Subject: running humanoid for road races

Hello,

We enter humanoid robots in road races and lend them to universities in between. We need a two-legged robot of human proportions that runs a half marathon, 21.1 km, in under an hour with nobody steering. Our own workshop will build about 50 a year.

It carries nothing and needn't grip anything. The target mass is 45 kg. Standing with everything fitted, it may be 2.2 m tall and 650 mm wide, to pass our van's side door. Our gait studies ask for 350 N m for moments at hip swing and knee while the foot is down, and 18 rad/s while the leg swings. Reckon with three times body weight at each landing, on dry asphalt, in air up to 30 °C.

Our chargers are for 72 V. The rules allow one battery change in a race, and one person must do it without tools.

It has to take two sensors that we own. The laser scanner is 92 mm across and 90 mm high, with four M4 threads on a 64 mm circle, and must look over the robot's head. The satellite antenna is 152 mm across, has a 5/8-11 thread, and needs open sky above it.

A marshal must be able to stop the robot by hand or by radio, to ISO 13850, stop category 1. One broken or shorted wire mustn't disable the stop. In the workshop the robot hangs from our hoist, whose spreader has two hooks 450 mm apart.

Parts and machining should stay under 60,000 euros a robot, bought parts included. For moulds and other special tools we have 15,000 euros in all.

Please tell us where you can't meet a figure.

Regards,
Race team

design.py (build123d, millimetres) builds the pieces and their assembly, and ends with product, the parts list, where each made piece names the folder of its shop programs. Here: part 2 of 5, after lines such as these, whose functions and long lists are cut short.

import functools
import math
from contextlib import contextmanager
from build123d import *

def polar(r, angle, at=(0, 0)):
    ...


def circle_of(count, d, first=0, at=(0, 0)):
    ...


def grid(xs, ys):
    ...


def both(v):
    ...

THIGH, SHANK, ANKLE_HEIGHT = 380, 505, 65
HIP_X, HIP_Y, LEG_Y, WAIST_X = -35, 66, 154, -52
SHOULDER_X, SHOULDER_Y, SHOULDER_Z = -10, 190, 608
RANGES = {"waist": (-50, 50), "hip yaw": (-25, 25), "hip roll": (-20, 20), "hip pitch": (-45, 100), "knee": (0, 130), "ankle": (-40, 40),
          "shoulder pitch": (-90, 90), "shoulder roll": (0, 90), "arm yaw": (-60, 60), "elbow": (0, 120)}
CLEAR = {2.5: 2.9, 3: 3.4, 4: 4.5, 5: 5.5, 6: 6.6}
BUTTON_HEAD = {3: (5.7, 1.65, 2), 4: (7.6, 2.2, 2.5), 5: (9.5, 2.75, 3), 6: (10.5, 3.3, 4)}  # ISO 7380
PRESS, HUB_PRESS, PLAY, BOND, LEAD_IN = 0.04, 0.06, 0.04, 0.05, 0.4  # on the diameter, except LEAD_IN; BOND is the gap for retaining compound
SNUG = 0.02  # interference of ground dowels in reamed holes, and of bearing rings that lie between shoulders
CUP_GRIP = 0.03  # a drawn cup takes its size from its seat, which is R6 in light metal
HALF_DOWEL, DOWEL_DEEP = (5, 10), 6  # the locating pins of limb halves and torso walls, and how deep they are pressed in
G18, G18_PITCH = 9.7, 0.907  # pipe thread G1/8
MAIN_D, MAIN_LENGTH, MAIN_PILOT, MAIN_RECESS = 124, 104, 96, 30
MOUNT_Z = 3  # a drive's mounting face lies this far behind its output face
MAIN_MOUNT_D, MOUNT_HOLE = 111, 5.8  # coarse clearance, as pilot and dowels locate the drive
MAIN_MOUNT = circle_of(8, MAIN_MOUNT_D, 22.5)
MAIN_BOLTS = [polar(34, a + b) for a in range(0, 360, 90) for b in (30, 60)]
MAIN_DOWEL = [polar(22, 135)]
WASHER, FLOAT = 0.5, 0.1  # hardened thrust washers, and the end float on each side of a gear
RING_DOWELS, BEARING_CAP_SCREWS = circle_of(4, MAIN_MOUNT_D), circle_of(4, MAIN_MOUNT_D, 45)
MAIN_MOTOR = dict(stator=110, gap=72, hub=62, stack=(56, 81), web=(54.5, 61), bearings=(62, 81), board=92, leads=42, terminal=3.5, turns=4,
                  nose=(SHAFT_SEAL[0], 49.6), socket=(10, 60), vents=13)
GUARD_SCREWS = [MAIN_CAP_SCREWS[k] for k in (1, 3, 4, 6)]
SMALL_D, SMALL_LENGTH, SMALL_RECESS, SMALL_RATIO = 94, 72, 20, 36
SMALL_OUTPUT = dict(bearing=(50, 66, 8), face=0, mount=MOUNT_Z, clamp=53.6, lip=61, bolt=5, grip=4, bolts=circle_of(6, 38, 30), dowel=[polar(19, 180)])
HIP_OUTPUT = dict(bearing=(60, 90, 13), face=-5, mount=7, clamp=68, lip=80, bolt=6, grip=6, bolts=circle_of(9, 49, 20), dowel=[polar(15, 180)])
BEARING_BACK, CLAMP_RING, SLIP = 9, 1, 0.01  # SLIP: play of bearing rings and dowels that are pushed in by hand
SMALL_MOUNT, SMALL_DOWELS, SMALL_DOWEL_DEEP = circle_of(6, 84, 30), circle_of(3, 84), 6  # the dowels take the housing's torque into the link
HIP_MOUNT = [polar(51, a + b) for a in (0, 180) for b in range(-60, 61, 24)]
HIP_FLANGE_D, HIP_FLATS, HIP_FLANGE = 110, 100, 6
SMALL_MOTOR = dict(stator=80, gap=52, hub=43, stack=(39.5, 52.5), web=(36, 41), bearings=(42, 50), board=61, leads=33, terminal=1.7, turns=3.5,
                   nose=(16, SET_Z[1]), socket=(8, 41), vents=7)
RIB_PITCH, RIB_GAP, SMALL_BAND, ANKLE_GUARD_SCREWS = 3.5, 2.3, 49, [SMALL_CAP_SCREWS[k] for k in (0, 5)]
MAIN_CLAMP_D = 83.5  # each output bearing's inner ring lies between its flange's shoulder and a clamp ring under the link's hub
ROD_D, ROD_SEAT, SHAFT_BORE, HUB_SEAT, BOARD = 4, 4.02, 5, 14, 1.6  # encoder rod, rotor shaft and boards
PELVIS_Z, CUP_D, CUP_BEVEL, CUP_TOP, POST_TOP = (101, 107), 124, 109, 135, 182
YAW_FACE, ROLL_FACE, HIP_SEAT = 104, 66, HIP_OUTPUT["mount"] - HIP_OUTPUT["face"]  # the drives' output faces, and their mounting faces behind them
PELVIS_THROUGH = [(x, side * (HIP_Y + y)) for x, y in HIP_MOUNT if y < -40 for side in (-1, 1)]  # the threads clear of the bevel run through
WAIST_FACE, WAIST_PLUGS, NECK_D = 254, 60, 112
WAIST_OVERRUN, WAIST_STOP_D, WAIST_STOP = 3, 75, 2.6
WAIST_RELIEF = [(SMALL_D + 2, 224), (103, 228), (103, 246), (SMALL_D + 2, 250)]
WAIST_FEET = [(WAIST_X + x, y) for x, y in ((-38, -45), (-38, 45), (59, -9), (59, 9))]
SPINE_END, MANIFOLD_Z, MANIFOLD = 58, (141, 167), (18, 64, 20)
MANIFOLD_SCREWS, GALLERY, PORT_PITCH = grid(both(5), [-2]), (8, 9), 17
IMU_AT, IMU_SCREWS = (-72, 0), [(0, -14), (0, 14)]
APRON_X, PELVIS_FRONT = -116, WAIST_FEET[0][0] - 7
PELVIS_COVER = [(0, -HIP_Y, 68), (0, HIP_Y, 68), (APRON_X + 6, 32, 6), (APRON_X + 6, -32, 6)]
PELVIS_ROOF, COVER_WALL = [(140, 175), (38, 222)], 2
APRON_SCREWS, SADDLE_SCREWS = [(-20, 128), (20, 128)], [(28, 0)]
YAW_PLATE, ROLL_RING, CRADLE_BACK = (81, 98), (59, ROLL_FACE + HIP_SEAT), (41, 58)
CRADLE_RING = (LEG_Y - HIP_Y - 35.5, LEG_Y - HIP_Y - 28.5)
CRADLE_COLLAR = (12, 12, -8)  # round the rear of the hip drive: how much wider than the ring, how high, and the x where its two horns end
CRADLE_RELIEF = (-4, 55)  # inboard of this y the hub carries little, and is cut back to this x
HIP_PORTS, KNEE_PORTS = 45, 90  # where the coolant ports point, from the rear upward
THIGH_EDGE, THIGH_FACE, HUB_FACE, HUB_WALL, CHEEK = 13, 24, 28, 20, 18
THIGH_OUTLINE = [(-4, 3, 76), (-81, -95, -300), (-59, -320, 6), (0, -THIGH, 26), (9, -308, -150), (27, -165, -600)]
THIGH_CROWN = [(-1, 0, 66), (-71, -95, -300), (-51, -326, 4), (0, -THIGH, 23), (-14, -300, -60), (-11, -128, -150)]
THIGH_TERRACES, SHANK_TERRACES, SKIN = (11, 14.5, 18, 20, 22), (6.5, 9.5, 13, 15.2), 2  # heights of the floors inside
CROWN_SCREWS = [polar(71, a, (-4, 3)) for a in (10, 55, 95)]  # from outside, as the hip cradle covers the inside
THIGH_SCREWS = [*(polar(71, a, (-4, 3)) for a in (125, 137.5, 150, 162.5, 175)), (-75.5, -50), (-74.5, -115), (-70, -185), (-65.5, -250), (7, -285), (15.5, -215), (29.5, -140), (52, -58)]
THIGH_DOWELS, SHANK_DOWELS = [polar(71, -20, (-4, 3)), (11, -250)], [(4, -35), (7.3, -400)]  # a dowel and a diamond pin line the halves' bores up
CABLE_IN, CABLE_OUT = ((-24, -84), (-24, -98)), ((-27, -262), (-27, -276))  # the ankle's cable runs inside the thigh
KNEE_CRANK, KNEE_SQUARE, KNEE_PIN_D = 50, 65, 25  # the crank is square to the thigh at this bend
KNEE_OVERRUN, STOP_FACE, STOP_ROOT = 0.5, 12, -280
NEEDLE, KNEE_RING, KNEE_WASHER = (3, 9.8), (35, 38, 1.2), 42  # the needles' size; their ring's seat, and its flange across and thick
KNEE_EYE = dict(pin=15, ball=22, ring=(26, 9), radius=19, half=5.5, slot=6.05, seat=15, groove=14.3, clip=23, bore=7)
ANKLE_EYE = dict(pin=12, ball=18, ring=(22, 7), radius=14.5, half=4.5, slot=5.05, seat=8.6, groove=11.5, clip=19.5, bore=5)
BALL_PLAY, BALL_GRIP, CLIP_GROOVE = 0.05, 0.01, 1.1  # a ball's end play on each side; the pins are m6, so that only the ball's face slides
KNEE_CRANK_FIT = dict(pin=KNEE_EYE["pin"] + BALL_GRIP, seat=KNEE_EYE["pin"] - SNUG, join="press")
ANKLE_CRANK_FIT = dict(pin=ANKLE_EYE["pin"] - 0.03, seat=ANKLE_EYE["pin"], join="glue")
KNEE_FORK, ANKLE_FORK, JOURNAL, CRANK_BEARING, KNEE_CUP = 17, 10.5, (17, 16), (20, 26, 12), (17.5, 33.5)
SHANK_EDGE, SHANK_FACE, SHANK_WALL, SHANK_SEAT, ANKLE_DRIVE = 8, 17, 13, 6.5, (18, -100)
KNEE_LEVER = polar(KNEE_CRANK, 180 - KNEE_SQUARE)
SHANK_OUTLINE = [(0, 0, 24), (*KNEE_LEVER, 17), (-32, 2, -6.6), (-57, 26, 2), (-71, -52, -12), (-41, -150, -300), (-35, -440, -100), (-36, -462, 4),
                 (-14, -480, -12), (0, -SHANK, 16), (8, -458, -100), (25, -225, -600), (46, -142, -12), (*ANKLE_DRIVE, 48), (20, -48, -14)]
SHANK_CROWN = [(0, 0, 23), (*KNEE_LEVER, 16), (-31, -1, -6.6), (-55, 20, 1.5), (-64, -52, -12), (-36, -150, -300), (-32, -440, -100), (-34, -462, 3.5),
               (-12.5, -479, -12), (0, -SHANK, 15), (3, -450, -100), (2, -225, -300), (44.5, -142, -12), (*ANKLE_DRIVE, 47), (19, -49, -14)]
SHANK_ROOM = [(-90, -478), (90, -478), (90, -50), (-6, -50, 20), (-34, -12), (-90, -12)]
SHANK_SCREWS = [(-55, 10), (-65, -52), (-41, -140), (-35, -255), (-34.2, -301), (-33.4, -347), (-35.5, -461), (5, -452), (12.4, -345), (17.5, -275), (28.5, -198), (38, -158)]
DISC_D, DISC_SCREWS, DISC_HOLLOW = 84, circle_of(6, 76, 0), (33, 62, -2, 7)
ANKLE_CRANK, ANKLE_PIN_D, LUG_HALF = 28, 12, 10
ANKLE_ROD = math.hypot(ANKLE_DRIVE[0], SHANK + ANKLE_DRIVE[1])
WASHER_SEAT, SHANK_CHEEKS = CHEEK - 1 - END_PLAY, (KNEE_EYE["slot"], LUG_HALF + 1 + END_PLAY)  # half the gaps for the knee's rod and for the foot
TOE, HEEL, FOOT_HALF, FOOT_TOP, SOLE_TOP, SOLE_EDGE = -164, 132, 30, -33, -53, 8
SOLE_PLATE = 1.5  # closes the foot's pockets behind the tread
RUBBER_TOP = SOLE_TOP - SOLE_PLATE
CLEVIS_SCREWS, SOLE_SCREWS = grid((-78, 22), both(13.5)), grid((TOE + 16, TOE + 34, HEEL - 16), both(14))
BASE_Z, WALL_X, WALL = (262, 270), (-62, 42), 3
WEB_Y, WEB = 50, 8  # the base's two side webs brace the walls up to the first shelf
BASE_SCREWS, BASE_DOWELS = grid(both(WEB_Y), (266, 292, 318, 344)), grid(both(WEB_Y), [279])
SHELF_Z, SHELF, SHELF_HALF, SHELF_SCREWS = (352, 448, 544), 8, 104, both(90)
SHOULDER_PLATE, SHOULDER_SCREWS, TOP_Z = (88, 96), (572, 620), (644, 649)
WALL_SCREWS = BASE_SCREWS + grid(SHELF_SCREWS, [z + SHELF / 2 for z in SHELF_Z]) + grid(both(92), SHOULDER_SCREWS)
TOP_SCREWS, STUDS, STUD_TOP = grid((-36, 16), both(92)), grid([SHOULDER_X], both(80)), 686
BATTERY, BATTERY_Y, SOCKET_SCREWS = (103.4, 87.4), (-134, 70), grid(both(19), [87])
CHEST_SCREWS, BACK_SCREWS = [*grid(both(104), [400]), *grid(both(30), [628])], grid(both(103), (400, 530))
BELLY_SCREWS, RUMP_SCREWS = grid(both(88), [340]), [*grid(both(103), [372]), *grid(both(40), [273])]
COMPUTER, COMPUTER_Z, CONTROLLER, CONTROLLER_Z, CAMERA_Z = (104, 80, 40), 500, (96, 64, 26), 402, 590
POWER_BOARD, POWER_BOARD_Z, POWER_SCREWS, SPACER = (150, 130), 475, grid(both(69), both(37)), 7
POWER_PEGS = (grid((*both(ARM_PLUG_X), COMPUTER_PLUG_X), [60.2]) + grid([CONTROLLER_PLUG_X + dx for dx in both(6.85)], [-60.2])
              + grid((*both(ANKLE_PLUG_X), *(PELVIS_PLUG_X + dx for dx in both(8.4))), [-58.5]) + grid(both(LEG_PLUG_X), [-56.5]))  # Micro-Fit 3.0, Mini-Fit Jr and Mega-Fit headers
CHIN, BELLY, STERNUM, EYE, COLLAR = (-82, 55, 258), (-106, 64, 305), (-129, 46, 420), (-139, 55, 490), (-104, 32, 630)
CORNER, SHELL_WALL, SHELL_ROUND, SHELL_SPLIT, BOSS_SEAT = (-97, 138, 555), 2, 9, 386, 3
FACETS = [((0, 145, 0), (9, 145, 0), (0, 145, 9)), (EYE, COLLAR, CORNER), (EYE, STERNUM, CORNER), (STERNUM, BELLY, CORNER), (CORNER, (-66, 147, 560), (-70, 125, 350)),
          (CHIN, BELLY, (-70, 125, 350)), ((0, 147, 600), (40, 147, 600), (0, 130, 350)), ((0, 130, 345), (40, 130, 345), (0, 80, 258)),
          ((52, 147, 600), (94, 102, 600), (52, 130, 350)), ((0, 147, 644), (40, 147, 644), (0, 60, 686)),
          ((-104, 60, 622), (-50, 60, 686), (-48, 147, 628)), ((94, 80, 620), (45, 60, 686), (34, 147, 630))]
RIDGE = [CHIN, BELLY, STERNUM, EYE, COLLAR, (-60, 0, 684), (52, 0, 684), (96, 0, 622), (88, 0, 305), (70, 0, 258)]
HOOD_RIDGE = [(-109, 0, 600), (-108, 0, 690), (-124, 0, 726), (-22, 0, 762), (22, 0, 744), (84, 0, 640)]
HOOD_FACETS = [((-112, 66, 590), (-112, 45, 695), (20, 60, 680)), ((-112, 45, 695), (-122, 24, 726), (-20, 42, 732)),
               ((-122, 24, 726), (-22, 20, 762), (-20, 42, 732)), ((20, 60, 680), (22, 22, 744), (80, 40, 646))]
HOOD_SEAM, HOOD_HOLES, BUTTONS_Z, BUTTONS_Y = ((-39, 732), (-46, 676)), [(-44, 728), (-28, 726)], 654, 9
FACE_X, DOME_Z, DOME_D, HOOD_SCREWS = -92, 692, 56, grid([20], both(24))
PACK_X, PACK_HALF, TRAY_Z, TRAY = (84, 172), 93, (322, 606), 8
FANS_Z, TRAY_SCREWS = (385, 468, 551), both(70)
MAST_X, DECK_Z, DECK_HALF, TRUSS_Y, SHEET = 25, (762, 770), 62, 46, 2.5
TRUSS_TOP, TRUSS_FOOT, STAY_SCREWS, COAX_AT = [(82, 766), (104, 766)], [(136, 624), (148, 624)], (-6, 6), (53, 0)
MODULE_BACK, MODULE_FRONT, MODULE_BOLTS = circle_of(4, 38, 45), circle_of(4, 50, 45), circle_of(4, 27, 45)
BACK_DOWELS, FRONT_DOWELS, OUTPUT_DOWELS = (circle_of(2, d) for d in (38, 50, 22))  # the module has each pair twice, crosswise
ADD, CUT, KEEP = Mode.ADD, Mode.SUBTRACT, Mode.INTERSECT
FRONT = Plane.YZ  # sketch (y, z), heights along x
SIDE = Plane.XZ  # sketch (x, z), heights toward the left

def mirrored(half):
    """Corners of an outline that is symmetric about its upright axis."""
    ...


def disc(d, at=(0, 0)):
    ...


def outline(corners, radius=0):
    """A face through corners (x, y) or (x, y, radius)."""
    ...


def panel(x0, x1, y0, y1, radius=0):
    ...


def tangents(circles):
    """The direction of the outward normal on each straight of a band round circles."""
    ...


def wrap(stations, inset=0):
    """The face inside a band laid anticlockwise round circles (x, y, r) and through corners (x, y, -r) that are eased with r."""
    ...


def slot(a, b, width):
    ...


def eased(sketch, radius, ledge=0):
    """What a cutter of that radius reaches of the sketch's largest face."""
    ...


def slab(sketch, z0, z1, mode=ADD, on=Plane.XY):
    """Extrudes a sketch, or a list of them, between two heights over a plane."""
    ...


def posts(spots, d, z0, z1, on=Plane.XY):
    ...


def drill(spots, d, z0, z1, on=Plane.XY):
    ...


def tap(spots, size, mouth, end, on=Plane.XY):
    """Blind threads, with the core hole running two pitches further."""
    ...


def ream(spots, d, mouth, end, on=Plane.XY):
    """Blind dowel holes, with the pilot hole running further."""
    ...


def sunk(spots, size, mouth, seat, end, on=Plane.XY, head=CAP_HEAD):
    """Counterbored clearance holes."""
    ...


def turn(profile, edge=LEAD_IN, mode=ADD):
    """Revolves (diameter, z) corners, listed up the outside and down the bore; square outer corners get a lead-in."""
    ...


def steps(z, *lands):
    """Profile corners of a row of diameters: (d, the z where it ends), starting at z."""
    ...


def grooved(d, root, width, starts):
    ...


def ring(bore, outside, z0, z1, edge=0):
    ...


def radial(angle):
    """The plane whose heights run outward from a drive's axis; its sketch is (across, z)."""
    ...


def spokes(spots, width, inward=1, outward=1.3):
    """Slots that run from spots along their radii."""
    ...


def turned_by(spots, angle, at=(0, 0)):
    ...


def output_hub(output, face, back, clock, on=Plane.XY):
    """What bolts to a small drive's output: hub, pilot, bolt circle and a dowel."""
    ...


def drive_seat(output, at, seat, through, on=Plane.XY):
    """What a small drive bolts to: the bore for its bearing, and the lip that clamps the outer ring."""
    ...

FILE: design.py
def make_pelvis():
    (front_x, half), rear_x, seat = WAIST_FEET[1], WAIST_FEET[2][0], YAW_FACE + HIP_SEAT
    plan = [(0, -HIP_Y, CUP_D / 2), (36, -10, -7.5), (SPINE_END, -10, -3), (SPINE_END, 10, -3), (36, 10, -7.5), (0, HIP_Y, CUP_D / 2), (front_x, half, 7), (front_x, -half, 7)]
    front = slot((front_x, -half), (front_x, half), 14)
    spine = Rot(0, 0, -90) * outline(mirrored([(15, rear_x - 6, 5), (15, rear_x + 6, 5), (3.5, rear_x + 14, 8), (3.5, SPINE_END - 21, 8), (10, SPINE_END - 11, 3), (10, SPINE_END, 3)]))
    hull = [(0, -HIP_Y, CUP_D / 2), (120, 0, 60), (0, HIP_Y, CUP_D / 2), (front_x + 10, half - 14, 25), (front_x + 10, 14 - half, 25)]
    with BuildPart() as part:
        loft([Pos(0, 0, PELVIS_Z[0]) * wrap(hull, 13), Pos(0, 0, CUP_BEVEL) * wrap(hull, -1)], ruled=True)  # the bevel clears the thighs at full roll
        slab(wrap(hull, -1), CUP_BEVEL, CUP_TOP)
        slab(wrap(plan), PELVIS_Z[0], CUP_TOP, KEEP)
        slab(eased(wrap(plan, 2) - front - spine, 7.5), seat, CUP_TOP, CUT)
        slab(eased((wrap(plan, 2) & wrap(hull, 9)) - front - spine - [disc(CUP_D - 2, (0, y)) for y in both(HIP_Y)], 7.5, 0.2), PELVIS_Z[1], CUP_TOP, CUT)
        slab([front, spine], CUP_BEVEL, POST_TOP)
        slab(panel(-34, 34, CUP_TOP, POST_TOP), PELVIS_FRONT, front_x + 7, CUT, FRONT)
        drill([(-47, 0)], 26, *PELVIS_Z)
        for y in both(HIP_Y):
            drive_seat(HIP_OUTPUT, (0, y), seat, PELVIS_Z[0])
            tap(turned_by(HIP_MOUNT, 0, (0, y)), 4, seat, seat - 9.5)
        drill(PELVIS_THROUGH, 4, PELVIS_Z[0], seat)
        drill(turned_by(IMU_SCREWS, 0, IMU_AT), 3, *PELVIS_Z)
        tap(WAIST_FEET, 5, POST_TOP, POST_TOP - 13)
        tap(SADDLE_SCREWS, 3, POST_TOP, POST_TOP - 8)
        tap(APRON_SCREWS, 3, PELVIS_FRONT, PELVIS_FRONT + 7, FRONT)
        tap([(y, z + dz) for z in MANIFOLD_Z for y, dz in MANIFOLD_SCREWS], 4, SPINE_END, SPINE_END - 8.5, FRONT)
    return part.part


def waist_stops(angle):
    """Two opposite lugs, whose flanks run through the waist's axis."""
    half = (90 - RANGES["waist"][1] - WAIST_OVERRUN) / 2
    return [disc(WAIST_STOP_D) & outline([(0, 0), polar(WAIST_STOP_D, a - half), polar(WAIST_STOP_D, a + half)]) for a in (angle, angle + 180)]


def make_waist_housing():
    seat, feet = WAIST_FACE - MOUNT_Z, [(x - WAIST_X, y) for x, y in WAIST_FEET]
    with BuildPart() as part:
        turn(steps(POST_TOP, (134, POST_TOP + 5), (99.5, 223), *grooved(NECK_D - 4, NECK_D - 6, 2, (236,)), (NECK_D - 4, seat + 5))
             + steps(seat + 5, (SMALL_OUTPUT["clamp"], seat)) + [(SMALL_D + 2, seat), *reversed(WAIST_RELIEF), (SMALL_D + 2, POST_TOP)])
        slab(waist_stops(90), seat + 5, seat + 5 + WAIST_STOP)
        drive_seat(SMALL_OUTPUT, (0, 0), seat, seat + 5 + WAIST_STOP)
        slab(disc(140) - wrap([(*feet[2], 6), (*feet[3], 6), (0, 0, 55), (*feet[1], 6.5), (0, 0, 55), (*feet[0], 6.5), (0, 0, 55)]), POST_TOP, POST_TOP + 5, CUT)
        drill(turned_by(SMALL_MOUNT, WAIST_PLUGS), CLEAR[4], seat, seat + 5)
        drill(turned_by(SMALL_DOWELS, WAIST_PLUGS), 5 + SLIP, seat, seat + 5)
        drill(feet, CLEAR[5], POST_TOP, POST_TOP + 5)
        slab(panel(-17, 17, POST_TOP, POST_TOP + 17), 40, 60, CUT, radial(WAIST_PLUGS))  # for the waist drive's plugs
    return part.part


def make_yaw_bracket():
    """A deep ring round the roll bearing, and a neck as deep, carry the hip's pitching moment up to the yaw drive"""
    (low, high), (front, rear) = YAW_PLATE, ROLL_RING
    with BuildPart() as part:
        slab(outline([(front, -60), (rear, -60), (rear, low + 2), (front - 9, low + 2), (front - 9, low), (front, low, 7.5)]), -60, 60, ADD, SIDE)
        slab(wrap([(0, 0, HIP_FLANGE_D / 2), (23, 62, -10), (23, high, -1), (-23, high, -1), (-23, 62, -10)]), front - 9, rear, KEEP, FRONT)
        slab(wrap([(0, 0, HIP_OUTPUT["clamp"] / 2 + 1), (116, -12, 8), (116, 12, 8)]), low, high)
        slab(panel(rear + 2, 130, -40, 40), low + 3, high, CUT)  # the tail only holds the cable
        output_hub(HIP_OUTPUT, YAW_FACE, low, 0)
        drive_seat(HIP_OUTPUT, (0, 0), rear, front, FRONT)
        tap(turned_by(HIP_MOUNT, 90), 4, rear, rear - 9.5, FRONT)
    return part.part


def make_hip_cradle():
    """Drawn for the left leg; turned over, it serves the right. The collar keeps the yaw moment from bending the ring at the drive's two rear screws."""
    (inner, outer), front, (wider, high, horns) = CRADLE_RING, CRADLE_BACK[0], CRADLE_COLLAR
    rim, collar = ((x, 0, 63) for x in (HIP_X, HIP_X + wider))
    band = wrap([rim, collar, (37, -27, -8), (CRADLE_BACK[1] - 4, -27, -1), (CRADLE_BACK[1] - 4, 27, -1), (37, 27, -8), collar])
    with BuildPart() as part:
        slab(band, inner, outer, ADD, SIDE)
        slab(wrap([(-80, -27, -1), (-26, -27, -12), (0, 0, HIP_OUTPUT["clamp"] / 2), (-26, 27, -12), (-80, 27, -1)]) & panel(-outer, 40, -40, 40), *CRADLE_BACK, ADD, FRONT)
        slab((band & panel(horns, front, -70, 70)) - disc(MAIN_D + 3, (HIP_X, 0)), inner - high, inner, ADD, SIDE)
        output_hub(HIP_OUTPUT, ROLL_FACE, front, 90, FRONT)
        slab(panel(CRADLE_RELIEF[0], 40, -40, 40), front, CRADLE_RELIEF[1], CUT, FRONT)
        drill([(HIP_X, 0)], MAIN_PILOT, inner, outer, SIDE)
        sunk(turned_by(MAIN_MOUNT, 0, (HIP_X, 0)), 5, outer, outer - 3, inner, SIDE, BUTTON_HEAD)
        drill(turned_by(MAIN_MOUNT, 0, (HIP_X, 0)), MOUNT_HOLE, inner, outer, SIDE)
        drill(turned_by(RING_DOWELS, HIP_PORTS, (HIP_X, 0)), 5 + SLIP, inner, outer, SIDE)
    return part.part


def make_manifold():
    """One gallery with five G1/8 ports: the main line behind, a branch at each end, two more behind."""
    deep, wide, high = MANIFOLD
    with BuildPart() as part:
        slab(panel(-wide / 2, wide / 2, -7, high - 3, 2), 0, deep, ADD, FRONT)
        drill([GALLERY], 8, -wide / 2, wide / 2, SIDE)
        for end in both(wide / 2):
            drill([GALLERY], G18, end, end * 0.78, SIDE)
        drill(grid((0, *both(PORT_PITCH)), GALLERY[1:]), 8.8, GALLERY[0], deep, FRONT)
        drill(grid((0, *both(PORT_PITCH)), GALLERY[1:]), G18, deep - 6.5, deep, FRONT)
        sunk(MANIFOLD_SCREWS, 4, deep, 9, 0, FRONT)
    return part.part


def pelvis_form(inset):
    roof = [(y, z - 1.1 * inset) for y, z in PELVIS_ROOF]
    with BuildPart() as part:
        slab(wrap(PELVIS_COVER, inset), CUP_TOP + 0.5 - inset, 230)
        slab(outline(mirrored([(140, 100), *roof])), -130, 130, KEEP, FRONT)
        slab(outline([(APRON_X - 8, 206 - 1.4 * inset), (APRON_X + 16, 230 - 1.4 * inset), (APRON_X - 8, 230)]), -140, 140, CUT, SIDE)
        slab(outline([(76, 192 - 1.2 * inset), (24, 230 - 1.2 * inset), (76, 230)]), -140, 140, CUT, SIDE)
    return part.part


@functools.cache
def pelvis_cover():
    with BuildPart() as part:
        add(pelvis_form(0))
        add(pelvis_form(COVER_WALL), mode=CUT)
        drill([(WAIST_X, 0)], NECK_D - 2, 200, 230)
    return part.part


def make_pelvis_apron():
    with BuildPart() as part:
        add(pelvis_cover())
        slab(panel(WAIST_X - 0.2, 100, -150, 150), 100, 240, CUT)
        slab(Pos(APRON_X, 0) * outline([(0, 140), (0, 120), (7, 86), (9.5, 86), (2.5, 120), (2.5, 140)]), -32, 32, ADD, SIDE)
        posts(APRON_SCREWS, 10, APRON_X + 2, PELVIS_FRONT, FRONT)
        sunk(APRON_SCREWS, 3, APRON_X, PELVIS_FRONT - 3, PELVIS_FRONT, FRONT)
    return part.part


def make_pelvis_saddle():
    with BuildPart() as part:
        add(pelvis_cover())
        slab(panel(-120, WAIST_X + 0.2, -150, 150), 100, 240, CUT)
        slab(panel(-88, 88, 100, 203, 26), 40, 80, CUT, FRONT)  # looms and manifolds
        posts(SADDLE_SCREWS, 10, POST_TOP, 221)
        sunk(SADDLE_SCREWS, 3, 223, POST_TOP + 4, POST_TOP)
    return part.part


def make_imu():
    with BuildPart() as part:
        slab(panel(-10, 10, -18, 18, 3), 0, 3)
        slab(panel(-10, 10, -10, 10, 2), 3, 13)
        drill(IMU_SCREWS, CLEAR[3], 0, 3)
    return part.part


# ---------------------------------------------------------------- Thigh

def bevelled(base, crown, edge, face):
    slab(wrap(base), 0, edge)
    loft([Pos(0, 0, edge) * wrap(base), Pos(0, 0, face) * wrap(crown)], ruled=True)


def terrace(base, crown, edge, face, height):
    """The room at that height under a bevelled skin."""
    t = min(1, (height + SKIN - edge) / (face - edge))
    return wrap([tuple(u + t * (v - u) for u, v in zip(a, b)) for a, b in zip(base, crown)]).outer_wire().offset_2d(-SKIN)


def knee_stop():
    """The lug's corners: rear, tip and front. Its faces lie flat on the shank's two rear flanks, one with the knee folded and one with it straight."""
    above, *_, below = tangents([(x, y, max(r, 0)) for x, y, r in SHANK_OUTLINE])
    straight, folded = above + RANGES["knee"][0] - KNEE_OVERRUN, below + RANGES["knee"][1] + KNEE_OVERRUN
    tip = polar(SHANK_OUTLINE[0][2] / math.cos(math.radians(folded - straight) / 2), (folded + straight) / 2, (0, -THIGH))
    return polar(60, folded - 90, tip), tip, polar(STOP_FACE, straight + 90, tip)


@functools.cache
def thigh_half():
    """What the inner and the outer half share: the shell, its rooms, the knee's stop and one cheek of its fork."""
    rear, tip, front = knee_stop()
    bosses = [disc(10.5, p) for p in THIGH_SCREWS + CROWN_SCREWS + THIGH_DOWELS] + [panel(front[0], 60, -THIGH, STOP_ROOT, 5)]
    with BuildPart() as part:
        bevelled(THIGH_OUTLINE, THIGH_CROWN, THIGH_EDGE, THIGH_FACE)
        posts([(0, 0)], MAIN_D + 2, THIGH_FACE, HUB_FACE)
        for k, height in enumerate(THIGH_TERRACES):
            solid = [panel(-99, 99, -450, -325 if height < CHEEK else -300)] + ([disc(MAIN_D + 6)] if height > HUB_WALL else [])
            slab(eased(Face(terrace(THIGH_OUTLINE, THIGH_CROWN, THIGH_EDGE, THIGH_FACE, height)) - (bosses + solid), 4.2, 0.2 * k), 0, height, CUT)
        slab(outline([(-90, -460), (60, -460), rear, (*tip, 1), front, (front[0], -312, 5), (-42, -312, 10), (-90, -345)]), 0, CHEEK, CUT)
        drill([(0, -THIGH)], KNEE_PIN_D, 0, THIGH_FACE)
        drill([(0, -THIGH)], KNEE_PIN_D + 7, THIGH_FACE - 1, THIGH_FACE)
    return part.part


@functools.cache
def make_thigh_outer():
    with BuildPart() as part:
        add(thigh_half())
        drill([(0, 0)], MAIN_PILOT + 0.1, 0, HUB_FACE)
        sunk(MAIN_MOUNT, 5, HUB_WALL, HUB_FACE - 5, HUB_FACE, head=BUTTON_HEAD)
        drill(RING_DOWELS, 5 + SLIP, HUB_WALL, HUB_FACE)
        ream(THIGH_DOWELS, HALF_DOWEL[0] + SLIP, 0, HALF_DOWEL[1] - DOWEL_DEEP + 1)
        tap(THIGH_SCREWS, 4, 0, 8.5)
        sunk(CROWN_SCREWS, 4, HUB_FACE, THIGH_EDGE, 0)
        slab(slot(*CABLE_IN, 13), 0, THIGH_FACE, CUT)
    return part.part


@functools.cache
def make_thigh_inner():
    face = LEG_Y - HIP_Y - CRADLE_RING[0] - MOUNT_Z
    with BuildPart() as part:
        add(thigh_half())
        posts([(0, 0)], MAIN_CLAMP_D, HUB_FACE, face)
        posts([(0, 0)], MAIN_RECESS - PLAY, face, face + 2)
        posts([(0, 0)], 35, KNEE_CUP[0], HUB_WALL)
        drill([(0, 0)], 24, 0, face + 2)
        drill([(0, 0)], CRANK_BEARING[1] - CUP_GRIP, 0, KNEE_CUP[1])
        slab(disc(53) - disc(35), 0, face - 6, CUT)
        ream(THIGH_DOWELS, HALF_DOWEL[0] - SNUG, 0, DOWEL_DEEP)
        drill(circle_of(15, 104), 17, HUB_WALL, HUB_FACE - 2.5)
        sunk(MAIN_BOLTS, 6, HUB_WALL, face - 6, face)
        drill(MAIN_DOWEL, 5.1, 0, face)
        sunk(THIGH_SCREWS, 4, HUB_FACE, THIGH_EDGE, 0)
        tap(CROWN_SCREWS, 4, 0, 8.5)
        slab(slot(*CABLE_OUT, 13), 0, THIGH_FACE, CUT)
    return part.part


def crank_fork(root, eye, back, pin, fit):
    """The rod's slot from its root outward, the pin's seat through both cheeks, and the journal on the outer one."""
    slab(slot((root + eye["slot"], 0), (99, 0), 2 * eye["slot"]), -50, 50, CUT, SIDE)
    drill([(pin, 0)], fit["seat"], -back, 30)
    posts([(0, 0)], JOURNAL[0] + SNUG, -back - JOURNAL[1], -back)


def make_knee_crank():
    """The pin stands on +x; z is measured from the leg's middle plane."""
    face = HUB_FACE - MOUNT_Z
    with BuildPart() as part:
        posts([(0, 0)], MAIN_CLAMP_D, face - 6, face)
        posts([(0, 0)], MAIN_RECESS - PLAY, face, face + 2)
        slab(wrap([(-8, 0, 11), (34, -11, -8), (KNEE_CRANK, 0, 14), (34, 11, -8)]), -KNEE_FORK, face - 6)
        crank_fork(-1, KNEE_EYE, KNEE_FORK, KNEE_CRANK, KNEE_CRANK_FIT)
        drill(MAIN_BOLTS, CLEAR[6], face - 6, face)
        drill(MAIN_DOWEL, 5.1, face - 6, face)
    return part.part


def rod_blank(length, eye, flank, half, ends):
    """A push rod along -y. flank: the corners (half width, y, radius) between its eyes; ends: how far it is thinned from each, to pass the forks."""
    r = eye["radius"]
    slab(wrap([(0, 0, r), *((-x, y, -bend) for x, y, bend in flank), (0, -length, r), *((x, y, -bend) for x, y, bend in reversed(flank))]), -half, half)
    for side in (-1, 1):
        slab([panel(-r, r, -ends[0], r), panel(-r, r, -length - r, ends[1] - length)], side * eye["half"], side * half, CUT)
    drill([(0, 0), (0, -length)], eye["ring"][0] - SNUG, -half, half)


def make_knee_rod():
    """An H section. At the drive's peak it carries 8 kN with the crank square and 19 kN at the ends of the range; it buckles at 25 kN"""
    half, flank = 11, [(8, -31, 15), (8, -70, 60), (9, -90, 60)]
    with BuildPart() as part:
        rod_blank(THIGH, KNEE_EYE, flank + [(x, -THIGH - y, bend) for x, y, bend in reversed(flank)], half, (70, 70))
        for side in (-1, 1):
            slab(slot((0, -88), (0, 88 - THIGH), 10.4), side * 1.25, side * half, CUT)
    return part.part


def make_ankle_rod():
    """Carries 7.3 kN at most; its thick middle buckles at 10 kN"""
    flank = [(6, -23, 15), (6, -45, 60), (7, -70, 60), (7, 120 - ANKLE_ROD, 60), (6, 90 - ANKLE_ROD, 60), (4, 66 - ANKLE_ROD, 60), (4, 18 - ANKLE_ROD, 8)]
    with BuildPart() as part:
        rod_blank(ANKLE_ROD, ANKLE_EYE, flank, 7, (45, 30))
    return part.part


def make_rod_bearing(eye, outer):
    (outside, width), half = eye["ring"], eye["slot"] - BALL_PLAY
    with BuildPart() as part:
        if outer:
            posts([(0, 0)], outside, *both(width / 2))
            Sphere((eye["ball"] + PLAY) / 2, mode=CUT)
        else:
            posts([(0, 0)], outside, -half, half)
            Sphere(eye["ball"] / 2, mode=KEEP)
            drill([(0, 0)], eye["pin"], -half, half)
    return part.part


def make_crank_pin(eye, fork, seat, fit):
    """Goes through both cheeks and the rod's ball up to its head, which the link's wall keeps captive."""
    with BuildPart() as part:
        turn([(0, -fork - 2)] + steps(-fork - 2, (eye["pin"] + 6, -fork), (fit["pin"], seat)) + [(0, seat)])
        drill([(0, 0)], eye["bore"], -fork - 2, seat)
    return part.part


def make_rod_pin(eye):
    """A rod's lower pin: pressed through both cheeks and the ball up to its head; a circlip holds its other end"""
    d, seat, end = eye["pin"] + BALL_GRIP, eye["seat"], -eye["seat"] - CLIP_GROOVE - 1
    with BuildPart() as part:
        turn([(0, end)] + steps(end, (d, end + 1), (eye["groove"], -seat), (d, seat), (eye["pin"] + 4, seat + 1.8)) + [(0, seat + 1.8)])
        drill([(0, 0)], eye["bore"], end, seat + 1.8)
    return part.part


def make_circlip(eye):
    """DIN 471, as it lies in its groove."""
    lugs = [polar(eye["groove"] / 2 + 1.7, a) for a in both(20)]
    with BuildPart() as part:
        posts([(-0.4, 0)], eye["groove"] + 3.2, 0, 1)
        posts(lugs, 3.6, 0, 1)
        drill([(0, 0)], eye["groove"], 0, 1)
        drill(lugs, 1.7, 0, 1)
        slab(panel(0, 20, -0.9, 0.9), 0, 1, CUT)
    return part.part


def make_knee_ring():
    """The outer race of the knee's needles. They lie in grease between its lip and the thrust washer"""
    (seat, flange, thick), front, race = KNEE_RING, KNEE_EYE["slot"] + BALL_PLAY, KNEE_PIN_D + 2 * NEEDLE[0]
    with BuildPart() as part:
        turn(steps(front, (seat, WASHER_SEAT - thick), (flange, WASHER_SEAT)) + steps(WASHER_SEAT, (race + SLIP, WASHER_SEAT - NEEDLE[1] - FLOAT), (KNEE_PIN_D + 0.4, front)), 0.3)
    return part.part


def make_pivot_pin(d, half, size, bore):
    with BuildPart() as part:
        turn([(0, 0.1 - half)] + steps(0.1 - half, (d - 0.01, half), (d + 6, half + 2)) + [(0, half + 2)])
        drill([(0, 0)], size, -half, 12 - half)
        drill([(0, 0)], bore, 12 - half, half + 2)
    return part.part


def make_pivot_cap(d, size):
    with BuildPart() as part:
        turn([(d + 6, 0), (d + 6, 2.5), (CLEAR[size], 2.5, 0), (CLEAR[size], 0, 0)])
    return part.part


def make_flanged_bush():
    with BuildPart() as part:
        turn(steps(LUG_HALF - 8, (ANKLE_PIN_D + 2 + PRESS, LUG_HALF), (20, LUG_HALF + 1)) + steps(LUG_HALF + 1, (ANKLE_PIN_D + PLAY, LUG_HALF - 8)), 0)
    return part.part


@functools.cache
def make_drive_guard():
    """Covers the left knee drive's cap and plugs, and leads the ankle's cable back to the thigh; z is the drive's."""
    top = MAIN_LENGTH + 2
    with BuildPart() as part:
        slab([disc(112), panel(-19, 19, -76, 0, 4), wrap([(30, 0, 26), (68, -10, 6), (68, 10, 6)])], MAIN_LENGTH, top)
        slab(wrap([(0, 0, 13), (-12, -70, 4), (12, -70, 4)]), top, top + 3)
        slab(outline(mirrored([(19, -64), (19, -76, 4)])) - panel(-16.5, 16.5, -73.5, -60, 2), 10, MAIN_LENGTH)
        posts(GUARD_SCREWS, 6, MAIN_MOTOR["board"] + 4, MAIN_LENGTH)
        drill(GUARD_SCREWS, CLEAR[3], MAIN_MOTOR["board"], top + 3)
        drill(GUARD_SCREWS, 6.5, top, top + 3)
    return part.part

# ---------------------------------------------------------------- Shank and foot

@functools.cache
def shank_half():
    bosses = [disc(9, p) for p in SHANK_SCREWS + SHANK_DOWELS]
    with BuildPart() as part:
        bevelled(SHANK_OUTLINE, SHANK_CROWN, SHANK_EDGE, SHANK_FACE)
        for k, height in enumerate(SHANK_TERRACES):
            solid = ([panel(-99, 99, -500, -448)] if height > LUG_HALF else []) + ([disc(SMALL_D + 6, ANKLE_DRIVE)] if height > SHANK_WALL else [])
            slab(eased((Face(terrace(SHANK_OUTLINE, SHANK_CROWN, SHANK_EDGE, SHANK_FACE, height)) & outline(SHANK_ROOM)) - (bosses + solid), 3.2, 0.2 * k), 0, height, CUT)
        slab(outline([(-42, 70), (-42, 12, 5), (-14, -22, 8), (40, -22), (40, 70)]), 0, SHANK_CHEEKS[0], CUT)  # the knee rod's slot
        slab(panel(-60, 30, -530, -468) + slot((-26.2, -462), (-26.8, -475), 9.6), 0, SHANK_CHEEKS[1], CUT)  # the ankle's fork
        drill([(0, 0)], KNEE_RING[0] - CUP_GRIP, 0, SHANK_FACE)
        drill([(0, 0)], KNEE_WASHER + 0.4, WASHER_SEAT - KNEE_RING[2], SHANK_FACE)  # the ring's flange, and thrust washer AS2542
        drill([KNEE_LEVER], KNEE_EYE["pin"] - SNUG, 0, SHANK_FACE)
        drill([KNEE_LEVER], KNEE_EYE["clip"], KNEE_EYE["seat"], SHANK_FACE)
        drill([(0, -SHANK)], ANKLE_PIN_D, 0, SHANK_FACE)
    return part.part


@functools.cache
def make_shank_outer():
    with BuildPart() as part:
        add(shank_half())
        drill([ANKLE_DRIVE], 66, 0, SHANK_FACE)
        drill(turned_by(DISC_SCREWS, 0, ANKLE_DRIVE), 3, SHANK_WALL, SHANK_FACE)
        tap(SHANK_SCREWS, 4, 0, 6.5)
        ream(SHANK_DOWELS, HALF_DOWEL[0] + SLIP, 0, HALF_DOWEL[1] - DOWEL_DEEP + 1)
    return part.part


@functools.cache
def make_shank_inner():
    with BuildPart() as part:
        add(shank_half())
        drive_seat(SMALL_OUTPUT, ANKLE_DRIVE, SHANK_FACE, 0)
        ream(SHANK_DOWELS, HALF_DOWEL[0] - SNUG, 0, DOWEL_DEEP)
        sunk(turned_by(SMALL_MOUNT, 90, ANKLE_DRIVE), 4, 0, SHANK_WALL, SHANK_FACE, head=BUTTON_HEAD)
        drill(turned_by(SMALL_DOWELS, 90, ANKLE_DRIVE), 5 + SLIP, SHANK_WALL, SHANK_FACE)
        drill(SHANK_SCREWS, CLEAR[4], 0, SHANK_FACE)
        slab([slot((x, y), (x + math.copysign(12, x), y), 7.5) for x, y in SHANK_SCREWS], SHANK_SEAT, SHANK_FACE, CUT)  # the screws' seats run out at the edge
    return part.part


def make_shank_disc():
    """Carries the ankle crank's outer bearing."""
    with BuildPart() as part:
        turn([(66 - PLAY, -2), (66 - PLAY, 0), (DISC_D, 0), (DISC_D, 5), (DISC_D - 10, 9), (44, 10), (38, 13), (0, 13), (0, 10), (CRANK_BEARING[1] - CUP_GRIP, 10), (CRANK_BEARING[1] - CUP_GRIP, -2)])
        add(ring(*DISC_HOLLOW), mode=CUT)
        slab(spokes(circle_of(12, 76), 6.6), 4, 13, CUT)
        drill(DISC_SCREWS, CLEAR[3], 0, 4)
        drill(circle_of(5, 20, 90), 7, 11.5, 13)
    return part.part


def make_ankle_guard():
    """Covers the ankle drive's plugs, and turns their cable toward the shank; z is the drive's."""
    top, end = SMALL_LENGTH + 2, SMALL_D / 2 + 16
    with BuildPart() as part:
        slab([panel(22, end, -19, 19, 4), slot(*ANKLE_GUARD_SCREWS, 9)], SMALL_LENGTH, top)
        slab((panel(22, end, -19, 19, 4) - panel(0, end - 2, -17, 17, 2)) & panel(SMALL_D / 2 - 2, end, -19, 19), SMALL_BAND, SMALL_LENGTH)
        posts(ANKLE_GUARD_SCREWS, 6, SMALL_MOTOR["board"] + 4, SMALL_LENGTH)
        drill(ANKLE_GUARD_SCREWS, CLEAR[3], SMALL_MOTOR["board"], top)
    return part.part


def make_ankle_crank():
    face, back = SHANK_FACE - MOUNT_Z, ANKLE_EYE["slot"]
    ahead, *_, behind = SMALL_OUTPUT["bolts"]
    with BuildPart() as part:
        slab(wrap([(0, 0, 25), (ANKLE_CRANK, 0, 9.5)]), back, SHANK_WALL - 0.7)
        output_hub(SMALL_OUTPUT, face, back, 0)
        posts([(0, 0)], 14, back, face - 4)
        slab(wrap([(-1, 0, 12), (*behind, 7.5), (ANKLE_CRANK, 0, 9.5), (*ahead, 7.5)]), -ANKLE_FORK, back)
        crank_fork(3, ANKLE_EYE, ANKLE_FORK, ANKLE_CRANK, ANKLE_CRANK_FIT)
        drill([ahead, behind], 9, -ANKLE_FORK, back)  # two of the screws go in through the outer cheek
    return part.part


def make_foot_clevis():
    base = FOOT_TOP + 4
    with BuildPart() as part:
        slab(panel(-84, 28, -17.5, 17.5, 5), FOOT_TOP, base)
        slab(outline([(-83, FOOT_TOP), (27, FOOT_TOP), (27, base), (22, base, 5.5), (9, 13, 13), (-34, 13, 12), (-80, base, 5.5), (-83, base)]), -LUG_HALF, LUG_HALF, ADD, SIDE)
        slab(outline([(-70, base + 1), (0, base + 1), (-8, -15), (-42, -13)], 3.2), -20, 20, CUT, SIDE)
        for rear, floor in ((-10.5, -16), (-8, 6), (-4, 10)):  # the rod's slot
            slab(panel(-47, rear, *both(ANKLE_EYE["slot"]), 3.2), floor, 15, CUT)
        slab([panel(x, x + 11, -6, 6, 4.2) for x in (-74, -60.5)], base + 1, 10, CUT)
        drill([(0, 0)], ANKLE_PIN_D + 2, -LUG_HALF, LUG_HALF, SIDE)  # flanged bushes, ISO 3547
        drill([(-ANKLE_CRANK, 0)], ANKLE_EYE["pin"] - SNUG, -LUG_HALF, LUG_HALF, SIDE)
        for side in (-1, 1):
            drill([(-ANKLE_CRANK, 0)], ANKLE_EYE["clip"], side * ANKLE_EYE["seat"], side * LUG_HALF, SIDE)
        drill(CLEVIS_SCREWS, CLEAR[3], FOOT_TOP, base)
    return part.part


def make_foot_plate():
    inside = FOOT_HALF - 3
    with BuildPart() as part:
        slab(panel(TOE, HEEL, -FOOT_HALF, FOOT_HALF, 14), SOLE_TOP, FOOT_TOP)
        slab(outline([(TOE, SOLE_TOP), (HEEL, SOLE_TOP), (HEEL, SOLE_TOP + 6), (36, FOOT_TOP), (-90, FOOT_TOP), (TOE, SOLE_TOP + 6)]), -40, 40, KEEP, SIDE)
        slab(outline(mirrored([(FOOT_HALF, SOLE_TOP), (FOOT_HALF, SOLE_TOP + 7), (18, FOOT_TOP)])), TOE, HEEL, KEEP, FRONT)
        for x0, x1, half, deep in ((TOE + 40, HEEL - 22, inside, 7), (-116, 70, inside - 5, 12.5), (-73, 17, inside - 9.5, 17.5)):
            slab([panel(x0, x1, -half, -1.5, 6), panel(x0, x1, 1.5, half, 6)], SOLE_TOP, SOLE_TOP + deep, CUT)  # a middle rib backs the sole plate
        drill(CLEVIS_SCREWS + SOLE_SCREWS, 3, SOLE_TOP, FOOT_TOP)
    return part.part


def make_sole_plate():
    with BuildPart() as part:
        slab(panel(TOE, HEEL, -FOOT_HALF, FOOT_HALF, 14), 0, SOLE_PLATE)
        drill(SOLE_SCREWS, CLEAR[3], 0, SOLE_PLATE)
    return part.part


def make_sole():
    with BuildPart() as part:
        slab(panel(TOE, HEEL, -FOOT_HALF, FOOT_HALF, 14), -ANKLE_HEIGHT, RUBBER_TOP)
        fillet(part.faces().sort_by(Axis.Z)[0].edges(), SOLE_EDGE)
        slab(outline([(-62, -66), (28, -66), (18, -61.5), (-52, -61.5)]), -40, 40, CUT, SIDE)  # arch
        drill(SOLE_SCREWS, 9, -ANKLE_HEIGHT, RUBBER_TOP - 3)
        drill(SOLE_SCREWS, 5.5, RUBBER_TOP - 3, RUBBER_TOP)
    return part.part


def make_sole_sleeve():
    """Lets a sole screw clamp metal on metal"""
    with BuildPart() as part:
        turn(steps(0, (8.5, 1), (5.5, 4)) + steps(4, (CLEAR[3], 0)), 0)
    return part.part


# ---------------------------------------------------------------- Torso frame

def make_torso_base():
    (front, rear), low, high = (WALL_X[0] + 12, WALL_X[1] - 12), BASE_Z[1] + 3, SHELF_Z[0] - 5
    lugs = (disc(SMALL_OUTPUT["clamp"]) + waist_stops(0)).face()
    with BuildPart() as part:
        slab(panel(*WALL_X, -58, 58, 3), *BASE_Z)
        slab(disc(NECK_D - 4) & panel(-60, 60, -60, 60), WAIST_FACE + 5, BASE_Z[0])
        slab(eased(disc(98) & panel(-60, WALL_X[1] - 3, *both(WEB_Y - WEB / 2 - 1)), 9.5), WAIST_FACE + 10, BASE_Z[1], CUT)
        slab(lugs.fillet_2d(3.2, lugs.vertices().sort_by_distance((0, 0, 0))[:4]), WAIST_FACE + 5 - WAIST_STOP, WAIST_FACE + 5)
        output_hub(SMALL_OUTPUT, WAIST_FACE, WAIST_FACE + 10, 60)
        slab([panel(*WALL_X, y - WEB / 2, y + WEB / 2) for y in both(WEB_Y)], BASE_Z[1], SHELF_Z[0] - 0.5)
        slab([outline([(front, low), (rear - 5, low), (front, high - 5)], 5.5), outline([(rear, high), (front + 5, high), (rear, low + 5)], 5.5)], -60, 60, CUT, SIDE)
        for x, way in zip(WALL_X, (1, -1)):
            tap(BASE_SCREWS, 4, x, x + 8.5 * way, FRONT)
            ream(BASE_DOWELS, 5 - SNUG, x, x + DOWEL_DEEP * way, FRONT)
    return part.part


def wall_blank(windows):
    """What both walls share; the sketch is (y, z) of the torso."""
    slab(outline(mirrored([(37, BASE_Z[0], 3), (42, BASE_Z[0] - 1.3, 3), (57, BASE_Z[0] - 1.3, 3), (110, 350), (110, 552), (97, 570), (97, 628, 4), (40, 636)]), 8), 0, WALL)
    slab([outline([(side * y, z) for y, z in w], 5) for w in windows for side in (-1, 1)], 0, WALL, CUT)
    drill(WALL_SCREWS, CLEAR[4], 0, WALL)
    drill(BASE_DOWELS, 5 + SLIP, 0, WALL)


def unit_screws(size, z):
    return grid(both(size[0] / 2 - 8), [z + dz for dz in both(size[1] / 2 - 8)])


def make_front_wall():
    with BuildPart() as part:
        wall_blank([[(5, 278), (43, 278), (43, 346), (5, 346)], [(57, 292), (78, 330), (74, 346), (57, 346)], [(52, 368), (96, 368), (96, 442), (52, 442)], [(54, 462), (98, 462), (98, 538), (54, 538)],
                    [(22, 558), (84, 558), (84, 618), (22, 618)], [(4, 368), (32, 368), (32, 442), (4, 442)], [(4, 462), (36, 462), (36, 538), (4, 538)]])
        drill(unit_screws(COMPUTER, COMPUTER_Z) + unit_screws(CONTROLLER, CONTROLLER_Z) + grid(both(10), [CAMERA_Z]), CLEAR[3], 0, WALL)
        drill(CHEST_SCREWS + BELLY_SCREWS, 3, 0, WALL)
    return part.part


def make_rear_wall():
    with BuildPart() as part:
        wall_blank([[(5, 280), (43, 280), (43, 346), (5, 346)], [(5, 368), (95, 368), (95, 428), (60, 428), (60, 442), (5, 442)], [(5, 462), (60, 462), (60, 538), (5, 538)],
                    [(78, 462), (96, 462), (96, 538), (78, 538)], [(5, 558), (84, 558), (84, 600), (60, 600), (60, 622), (5, 622)]])
        drill(grid(TRAY_SCREWS, [z + TRAY / 2 for z in TRAY_Z]), CLEAR[4], 0, WALL)
        drill(BACK_SCREWS + RUMP_SCREWS + [(y, POWER_BOARD_Z + z) for y, z in POWER_SCREWS], 3, 0, WALL)
    return part.part


def make_shelf():
    with BuildPart() as part:
        slab(panel(*WALL_X, -SHELF_HALF, SHELF_HALF, 2), 0, SHELF)
        slab([panel(WALL_X[0] + 5, WALL_X[1] - 5, *ys, 8) for ys in ((-84, -3), (3, 84))], 0, SHELF, CUT)
        slab([panel(WALL_X[0] + 15, WALL_X[1] - 15, *ys, 5.5) for ys in ((-120, -90), (90, 120))], 0, SHELF, CUT)
        drill(turned_by(SOCKET_SCREWS, 0, (SHOULDER_X, 0)), 3, 0, SHELF)
        for x, way in zip(WALL_X, (1, -1)):
            tap(grid(SHELF_SCREWS, [SHELF / 2]), 4, x, x + 9 * way, FRONT)
    return part.part


def make_shoulder_plate():
    """The sketch is (x, z) about the shoulder's axis."""
    half, thick, top = (WALL_X[1] - WALL_X[0]) / 2, SHOULDER_PLATE[1] - SHOULDER_PLATE[0], TOP_Z[0] - SHOULDER_Z
    with BuildPart() as part:
        slab(outline(mirrored([(18, -26, 8), (36, -42, 3), (half, -42), (half, 18), (34, top)])), 0, thick)
        slab(panel(-36, 36, -21, 22, 6), 0, thick - 3, CUT)
        drill([(0, 0)], 26, 0, thick)
        drill(MODULE_BACK, CLEAR[3], 0, thick)
        drill(BACK_DOWELS, 3 + SLIP, 0, thick)
        for x in both(half):
            tap([(z - SHOULDER_Z, thick / 2) for z in SHOULDER_SCREWS], 4, x, x - math.copysign(9, x), FRONT)
        tap(grid(both(26), [thick / 2]), 4, -top, 9 - top, SIDE)
    return part.part


def make_top_plate():
    with BuildPart() as part:
        slab(Rot(0, 0, -90) * outline(mirrored([(30, -56), (98, -42), (98, 22), (30, 28)]), 5), *TOP_Z)
        slab([panel(-38, 12, *ys, 6) for ys in ((-70, -32), (32, 70))] + [panel(-24, 12, -22, 22, 6)], *TOP_Z, CUT)
        drill(TOP_SCREWS, CLEAR[4], *TOP_Z)
        drill(STUDS, CLEAR[6], *TOP_Z)
        drill(HOOD_SCREWS + grid([-46], both(16)), 3, *TOP_Z)
    return part.part


def make_post(d, length, size):
    with BuildPart() as part:
        turn([(0, 0), (d, 0), (d, length), (0, length)])
        if length < 20:
            drill([(0, 0)], size, 0, length)
        else:
            tap([(0, 0)], size, 0, 10)
            tap([(0, 0)], size, length, length - 10)
    return part.part


def make_eye_bolt():
    """The robot hangs from a hoist by two of these, for start-up, tests and battery changes.
    Under the antenna the two slings hang from the hoist's spreader, 450 wide and 500 above the eyes: they lean 16 degrees outward, 10 clear of the ground plane."""
    with BuildPart() as part:
        turn([(0, -11), (6, -11), (6, 0), (14, 0), (14, 2), (9, 6), (0, 6)], 0)
        with Locations(SIDE * Pos(0, 16)):
            Torus(11, 3)
    return part.part


def make_angle(foot, leg, width, foot_holes, leg_holes, foot_size=3):
    """A bent strip: its foot lies along +x, its leg stands at x = 0."""
    with BuildPart() as part:
        slab(outline([(0, 0, 2 * SHEET), (foot, 0), (foot, SHEET), (SHEET, SHEET, SHEET), (SHEET, leg), (0, leg)]), -width / 2, width / 2, ADD, SIDE)
        drill(foot_holes, CLEAR[foot_size], 0, SHEET)
        drill(leg_holes, CLEAR[3], 0, SHEET, FRONT)
    return part.part


STAY = dict(foot=26, leg=DECK_Z[1] + 1 - STUD_TOP, width=24, foot_holes=[(STUDS[1][1] - DECK_HALF, 0)], leg_holes=grid(STAY_SCREWS, [DECK_Z[0] + 4 - STUD_TOP]), foot_size=6)
DOME_BRACKET = dict(foot=22, leg=DOME_Z + 8 - TOP_Z[1], width=44, foot_holes=grid([15], both(16)), leg_holes=grid(both(15), [DOME_Z - TOP_Z[1]]))


def make_battery():
    """Slides in along +y on a shelf; a sprung latch in its roof rises 1.7 behind the bar of the shelf above.
    The tab goes down 9 with 4 N, and lowers the barb by 2.5"""
    (wide, high), (near, far) = BATTERY, BATTERY_Y
    with BuildPart() as part:
        slab(panel(-wide / 2, wide / 2, 0, high, 4), -far, -near, ADD, SIDE)
        slab([panel(x - 2.7, x + 2.7, near + 24, far) for x in both(wide / 2)], 6, high - 6, CUT)  # leaves four rails
        slab(panel(-16, 16, near, -40), high - 12, high, CUT)
        slab(panel(-16, 16, near, near + 4), high - 30, high, CUT)  # the tab's recess
        slab(outline([(-40, high - 3), (-40, high), (-74, high), (-83.9, high + 2.3), (-83.9, high), (near - 2.5, high), (near - 2.5, high - 18), (near, high - 18), (near, high - 3)]), -15, 15, ADD, FRONT)
        drill(grid([0], (34, 40, 46, 52)), 3, -near - 0.6, -near, SIDE)  # charge lamps
        slab([slot((x, 30), (x, 66), 1.5) for x in range(26, 43, 4)], -near - 0.6, -near, CUT, SIDE)  # grip ribs
        slab([panel(x - 0.75, x + 0.75, far - 10, far) for x in both(6)], 7, 17, CUT)
    return part.part


def make_unit(size, fins):
    """A boxed unit that is screwed on from below."""
    long, wide, high = size
    with BuildPart() as part:
        slab(panel(-long / 2, long / 2, -wide / 2, wide / 2, 4), 0, high)
        slab([panel(x - 2, x + 2, -wide, wide) for x in range(10 - long // 2, long // 2 - 8, 7)], high - fins, high, CUT)
        drill(unit_screws(size, 0), 3, 0, 7)
    return part.part


def make_power_board():
    with BuildPart() as part:
        slab(panel(*both(POWER_BOARD[0] / 2), *both(POWER_BOARD[1] / 2), 3), 0, BOARD)
        drill(POWER_SCREWS, 3.2, 0, BOARD)
        drill(POWER_PEGS, 3, 0, BOARD)
    return part.part


def make_battery_socket():
    """Stands on the shelf's end bar; its two blades enter the pack."""
    with BuildPart() as part:
        slab(panel(-24, 24, BATTERY_Y[1] + 0.2, 91, 2), 0, 3)
        slab(panel(-14, 14, BATTERY_Y[1] + 0.2, 84), 3, 20)
        slab([panel(x - 0.75, x + 0.75, BATTERY_Y[1] - 9, 84) for x in both(6)], 8, 16)
        drill(SOCKET_SCREWS, CLEAR[3], 0, 3)
    return part.part


def make_camera():
    with BuildPart() as part:
        slab(panel(-14.5, 14.5, -14.5, 14.5, 2), 0, 29)
        turn([(0, 29), (19, 29), (19, 50), (13, 50), (11, 48), (0, 48)])
        drill(grid(both(10), [0]), 3, 0, 7)
    return part.part


def make_dome_sensor():
    front = -31 - SHEET - FACE_X
    with BuildPart() as part:
        turn([(0, 0), (DOME_D, 0), (DOME_D, front), (48, front), (48, front + 25, 22), (0, front + 25)])
        drill(grid(both(15), [0]), 3, 0, 7)
    return part.part


# ---------------------------------------------------------------- Torso shell

def faceted(facets, ridge, inside, radius, inset):
    """A convex body under mirrored facets and the planes across a ridge line, with its creases rounded."""
    triples = [*facets, *([(x, -y, z) for x, y, z in f] for f in facets), *(((a[0], 0, a[2]), (a[0], 9, a[2]), (b[0], 0, b[2])) for a, b in zip(ridge, ridge[1:] + ridge[:1]))]
    with BuildPart() as part:
        slab(panel(-300, 300, -300, 300), 100, 900)
        for a, b, c in (map(Vector, t) for t in triples):
            normal = (b - a).cross(c - a).normalized()
            normal *= math.copysign(1, normal.dot(a - Vector(inside)))
            split(bisect_by=Plane(a - normal * radius, z_dir=normal), keep=Keep.BOTTOM)
        offset(amount=radius - inset, kind=Kind.ARC)
    return part.part


@functools.cache
def torso_form(inset):
    return faceted(FACETS, RIDGE, (0, 0, 450), SHELL_ROUND, inset)


@functools.cache
def hood_form(inset):
    return faceted(HOOD_FACETS, [(-150, 0, 570), (-150, 0, 717), *HOOD_RIDGE[3:], (84, 0, 570)], (-30, 0, 680), 7, inset)


def shell_bosses(spots, wall, way):
    """Hollow bosses from the shell to a wall of the frame."""
    with BuildPart(mode=Mode.PRIVATE) as bosses:
        posts(spots, 10, wall, wall + 90 * way, FRONT)
        add(torso_form(SHELL_WALL / 2), mode=KEEP)
    add(bosses.part)
    sunk(spots, 3, wall + 90 * way, wall + BOSS_SEAT * way, wall, FRONT)


@functools.cache
def torso_shell():
    with BuildPart() as part:
        add(torso_form(0))
        add(torso_form(SHELL_WALL), mode=CUT)
        with BuildPart(mode=Mode.PRIVATE) as ribs:
            slab(panel(WALL_X[0] - 14, WALL_X[1] + 14, -160, -122), SHELF_Z[1] + 2.2, SHELF_Z[1] + 6.8)  # between the batteries
            slab(panel(56.5, 80, -34, 34), 250, 265.5)  # under the looms' notch
            add(torso_form(SHELL_WALL / 2), mode=KEEP)
        add(ribs.part)
        drill([(0, 0)], NECK_D - 2, 250, 262)
        drill([(SHOULDER_X, SHOULDER_Z)], 64, -160, -120, SIDE)
        drill([(SHOULDER_X, SHOULDER_Z)], 64, 120, 160, SIDE)
        drill(STUDS, 14, 660, 700)
        slab(panel(-97, 32, -42, 42, 10), 640, 700, CUT)  # under the hood
        slab([panel(WALL_X[0] - 0.5, WALL_X[1] + 0.5, z + SHELF - 1, z + SHELF + BATTERY[1] + 2.5, 4) for z in SHELF_Z[:2]], 100, 160, CUT, SIDE)
        slab(panel(-PACK_HALF - 0.5, PACK_HALF + 0.5, TRAY_Z[0] - 4, TRAY_Z[1] + 11), 60, 120, CUT, FRONT)
    return part.part


def shell_quarter(front, upper):
    """The shell parts at the shoulder line, and above the belly to fit the printer"""
    add(torso_shell())
    slab(panel(*((-200, SHOULDER_X - 0.2) if front else (SHOULDER_X + 0.2, 200)), -200, 200), *((SHELL_SPLIT + 0.2, 800) if upper else (200, SHELL_SPLIT - 0.2)), KEEP)


def eye(side):
    return outline([(side * y, z) for y, z in ((54, 494), (66, 487), (92, 506), (122, 545))], 0.6)


def make_chest(side):
    """Two halves, bonded along an inner rib, as the printer is too narrow for the whole"""
    with BuildPart() as part:
        slab(panel(-200, -60, -2, 2), SHELL_SPLIT, COLLAR[2])
        add(torso_form(SHELL_WALL / 2), mode=KEEP)
        add(torso_form(7), mode=CUT)
        shell_quarter(True, True)
        shell_bosses(CHEST_SCREWS, WALL_X[0] - WALL, -1)
        drill([(0, CAMERA_Z)], 24, -140, -90, FRONT)
        slab(eye(side), -150, -90, CUT, FRONT)
        slab([slot((side * (y + 20), z + 24), (side * y, z), 3) for y, z in ((103, 482), (100, 459), (97, 436))], -150, -85, CUT, FRONT)  # gills
        slab([slot((-62, z), (-20, z), 2.4) for z in range(400, 520, 8)], -160, -120, CUT, SIDE)  # louvres on the right flank
        slab(panel(-200, 200, 0, 200 * side), 200, 800, KEEP)
    return part.part


def make_eye_lens(side):
    with BuildPart() as part:
        slab(eye(side), -150, -90, ADD, FRONT)
        add(torso_form(-0.4), mode=KEEP)
        add(torso_form(SHELL_WALL + 0.4), mode=CUT)
    return part.part


def stop_seat():
    """The stop button stands free behind the right shoulder, where a palm strikes it"""
    a, b, c = map(Vector, FACETS[-1])
    out = (c - a).cross(b - a).normalized()
    return Plane(0.45 * a + 0.3 * b + 0.25 * c + 8 * out, x_dir=c - a, z_dir=out)


def button_seat(side):
    """Two buttons stand in the hood's rear recess: the left one resets a stop, the right one starts a run."""
    (x0, _, z0), (x1, _, z1) = RIDGE[6:8]
    return Plane((x0 + (x1 - x0) * (z0 - BUTTONS_Z) / (z0 - z1), side * BUTTONS_Y, BUTTONS_Z), x_dir=(0, 1, 0), z_dir=(z0 - z1, 0, x1 - x0))


def make_back(side):
    with BuildPart() as part:
        shell_quarter(False, True)
        drill([(0, 0)], 12.3, -SHELL_WALL - 1, 1, button_seat(side))
        if side > 0:
            posts([(0, 0)], 29, -12, 0, stop_seat())
            drill([(0, 0)], 23, -12, -4, stop_seat())
            drill([(0, 0)], 16.3, -4, 0, stop_seat())
        shell_bosses(BACK_SCREWS, WALL_X[1] + WALL, 1)
        for ys in ((-160, -100), (100, 160)):
            slab([slot((62, z + dz), (71, z + dz + 3), 2.6) for z in (398, 470, 555) for dz in range(0, 42, 8)], *ys, CUT, SIDE)  # vents
        slab(panel(-200, 200, 0.1 * side, 200 * side), 200, 800, KEEP)  # parted under the hood
    return part.part


HOOD_BACK = Plane(Vector(HOOD_RIDGE[4]) * 0.55 + Vector(HOOD_RIDGE[5]) * 0.45, x_dir=(0, 1, 0), z_dir=(HOOD_RIDGE[4][2] - HOOD_RIDGE[5][2], 0, HOOD_RIDGE[5][0] - HOOD_RIDGE[4][0]))


def make_belly():
    with BuildPart() as part:
        shell_quarter(True, False)
        shell_bosses(BELLY_SCREWS, WALL_X[0] - WALL, -1)
        with BuildPart(mode=Mode.PRIVATE) as lips:
            slab(outline(mirrored([(50, 268), (60, 280), (56, 289)]), 3), -130, -70, ADD, FRONT)  # chin
            slab(outline(mirrored([(50, 303), (63, 286), (68, 288), (53, 309)]), 1.5), -130, -70, ADD, FRONT)  # brow
            add(torso_form(-2), mode=KEEP)
            add(torso_form(SHELL_WALL / 2), mode=CUT)
        add(lips.part)
        slab(outline(mirrored([(54, 291), (48, 302)]), 3), -130, -80, CUT, FRONT)  # air intake and hand hold
    return part.part


def make_rump():
    with BuildPart() as part:
        shell_quarter(False, False)
        shell_bosses(RUMP_SCREWS, WALL_X[1] + WALL, 1)
        slab(outline(mirrored([(29, 266), (29, 282), (72, 282), (72, 330)]), 5), 60, 120, CUT, FRONT)  # pump and looms
    return part.part
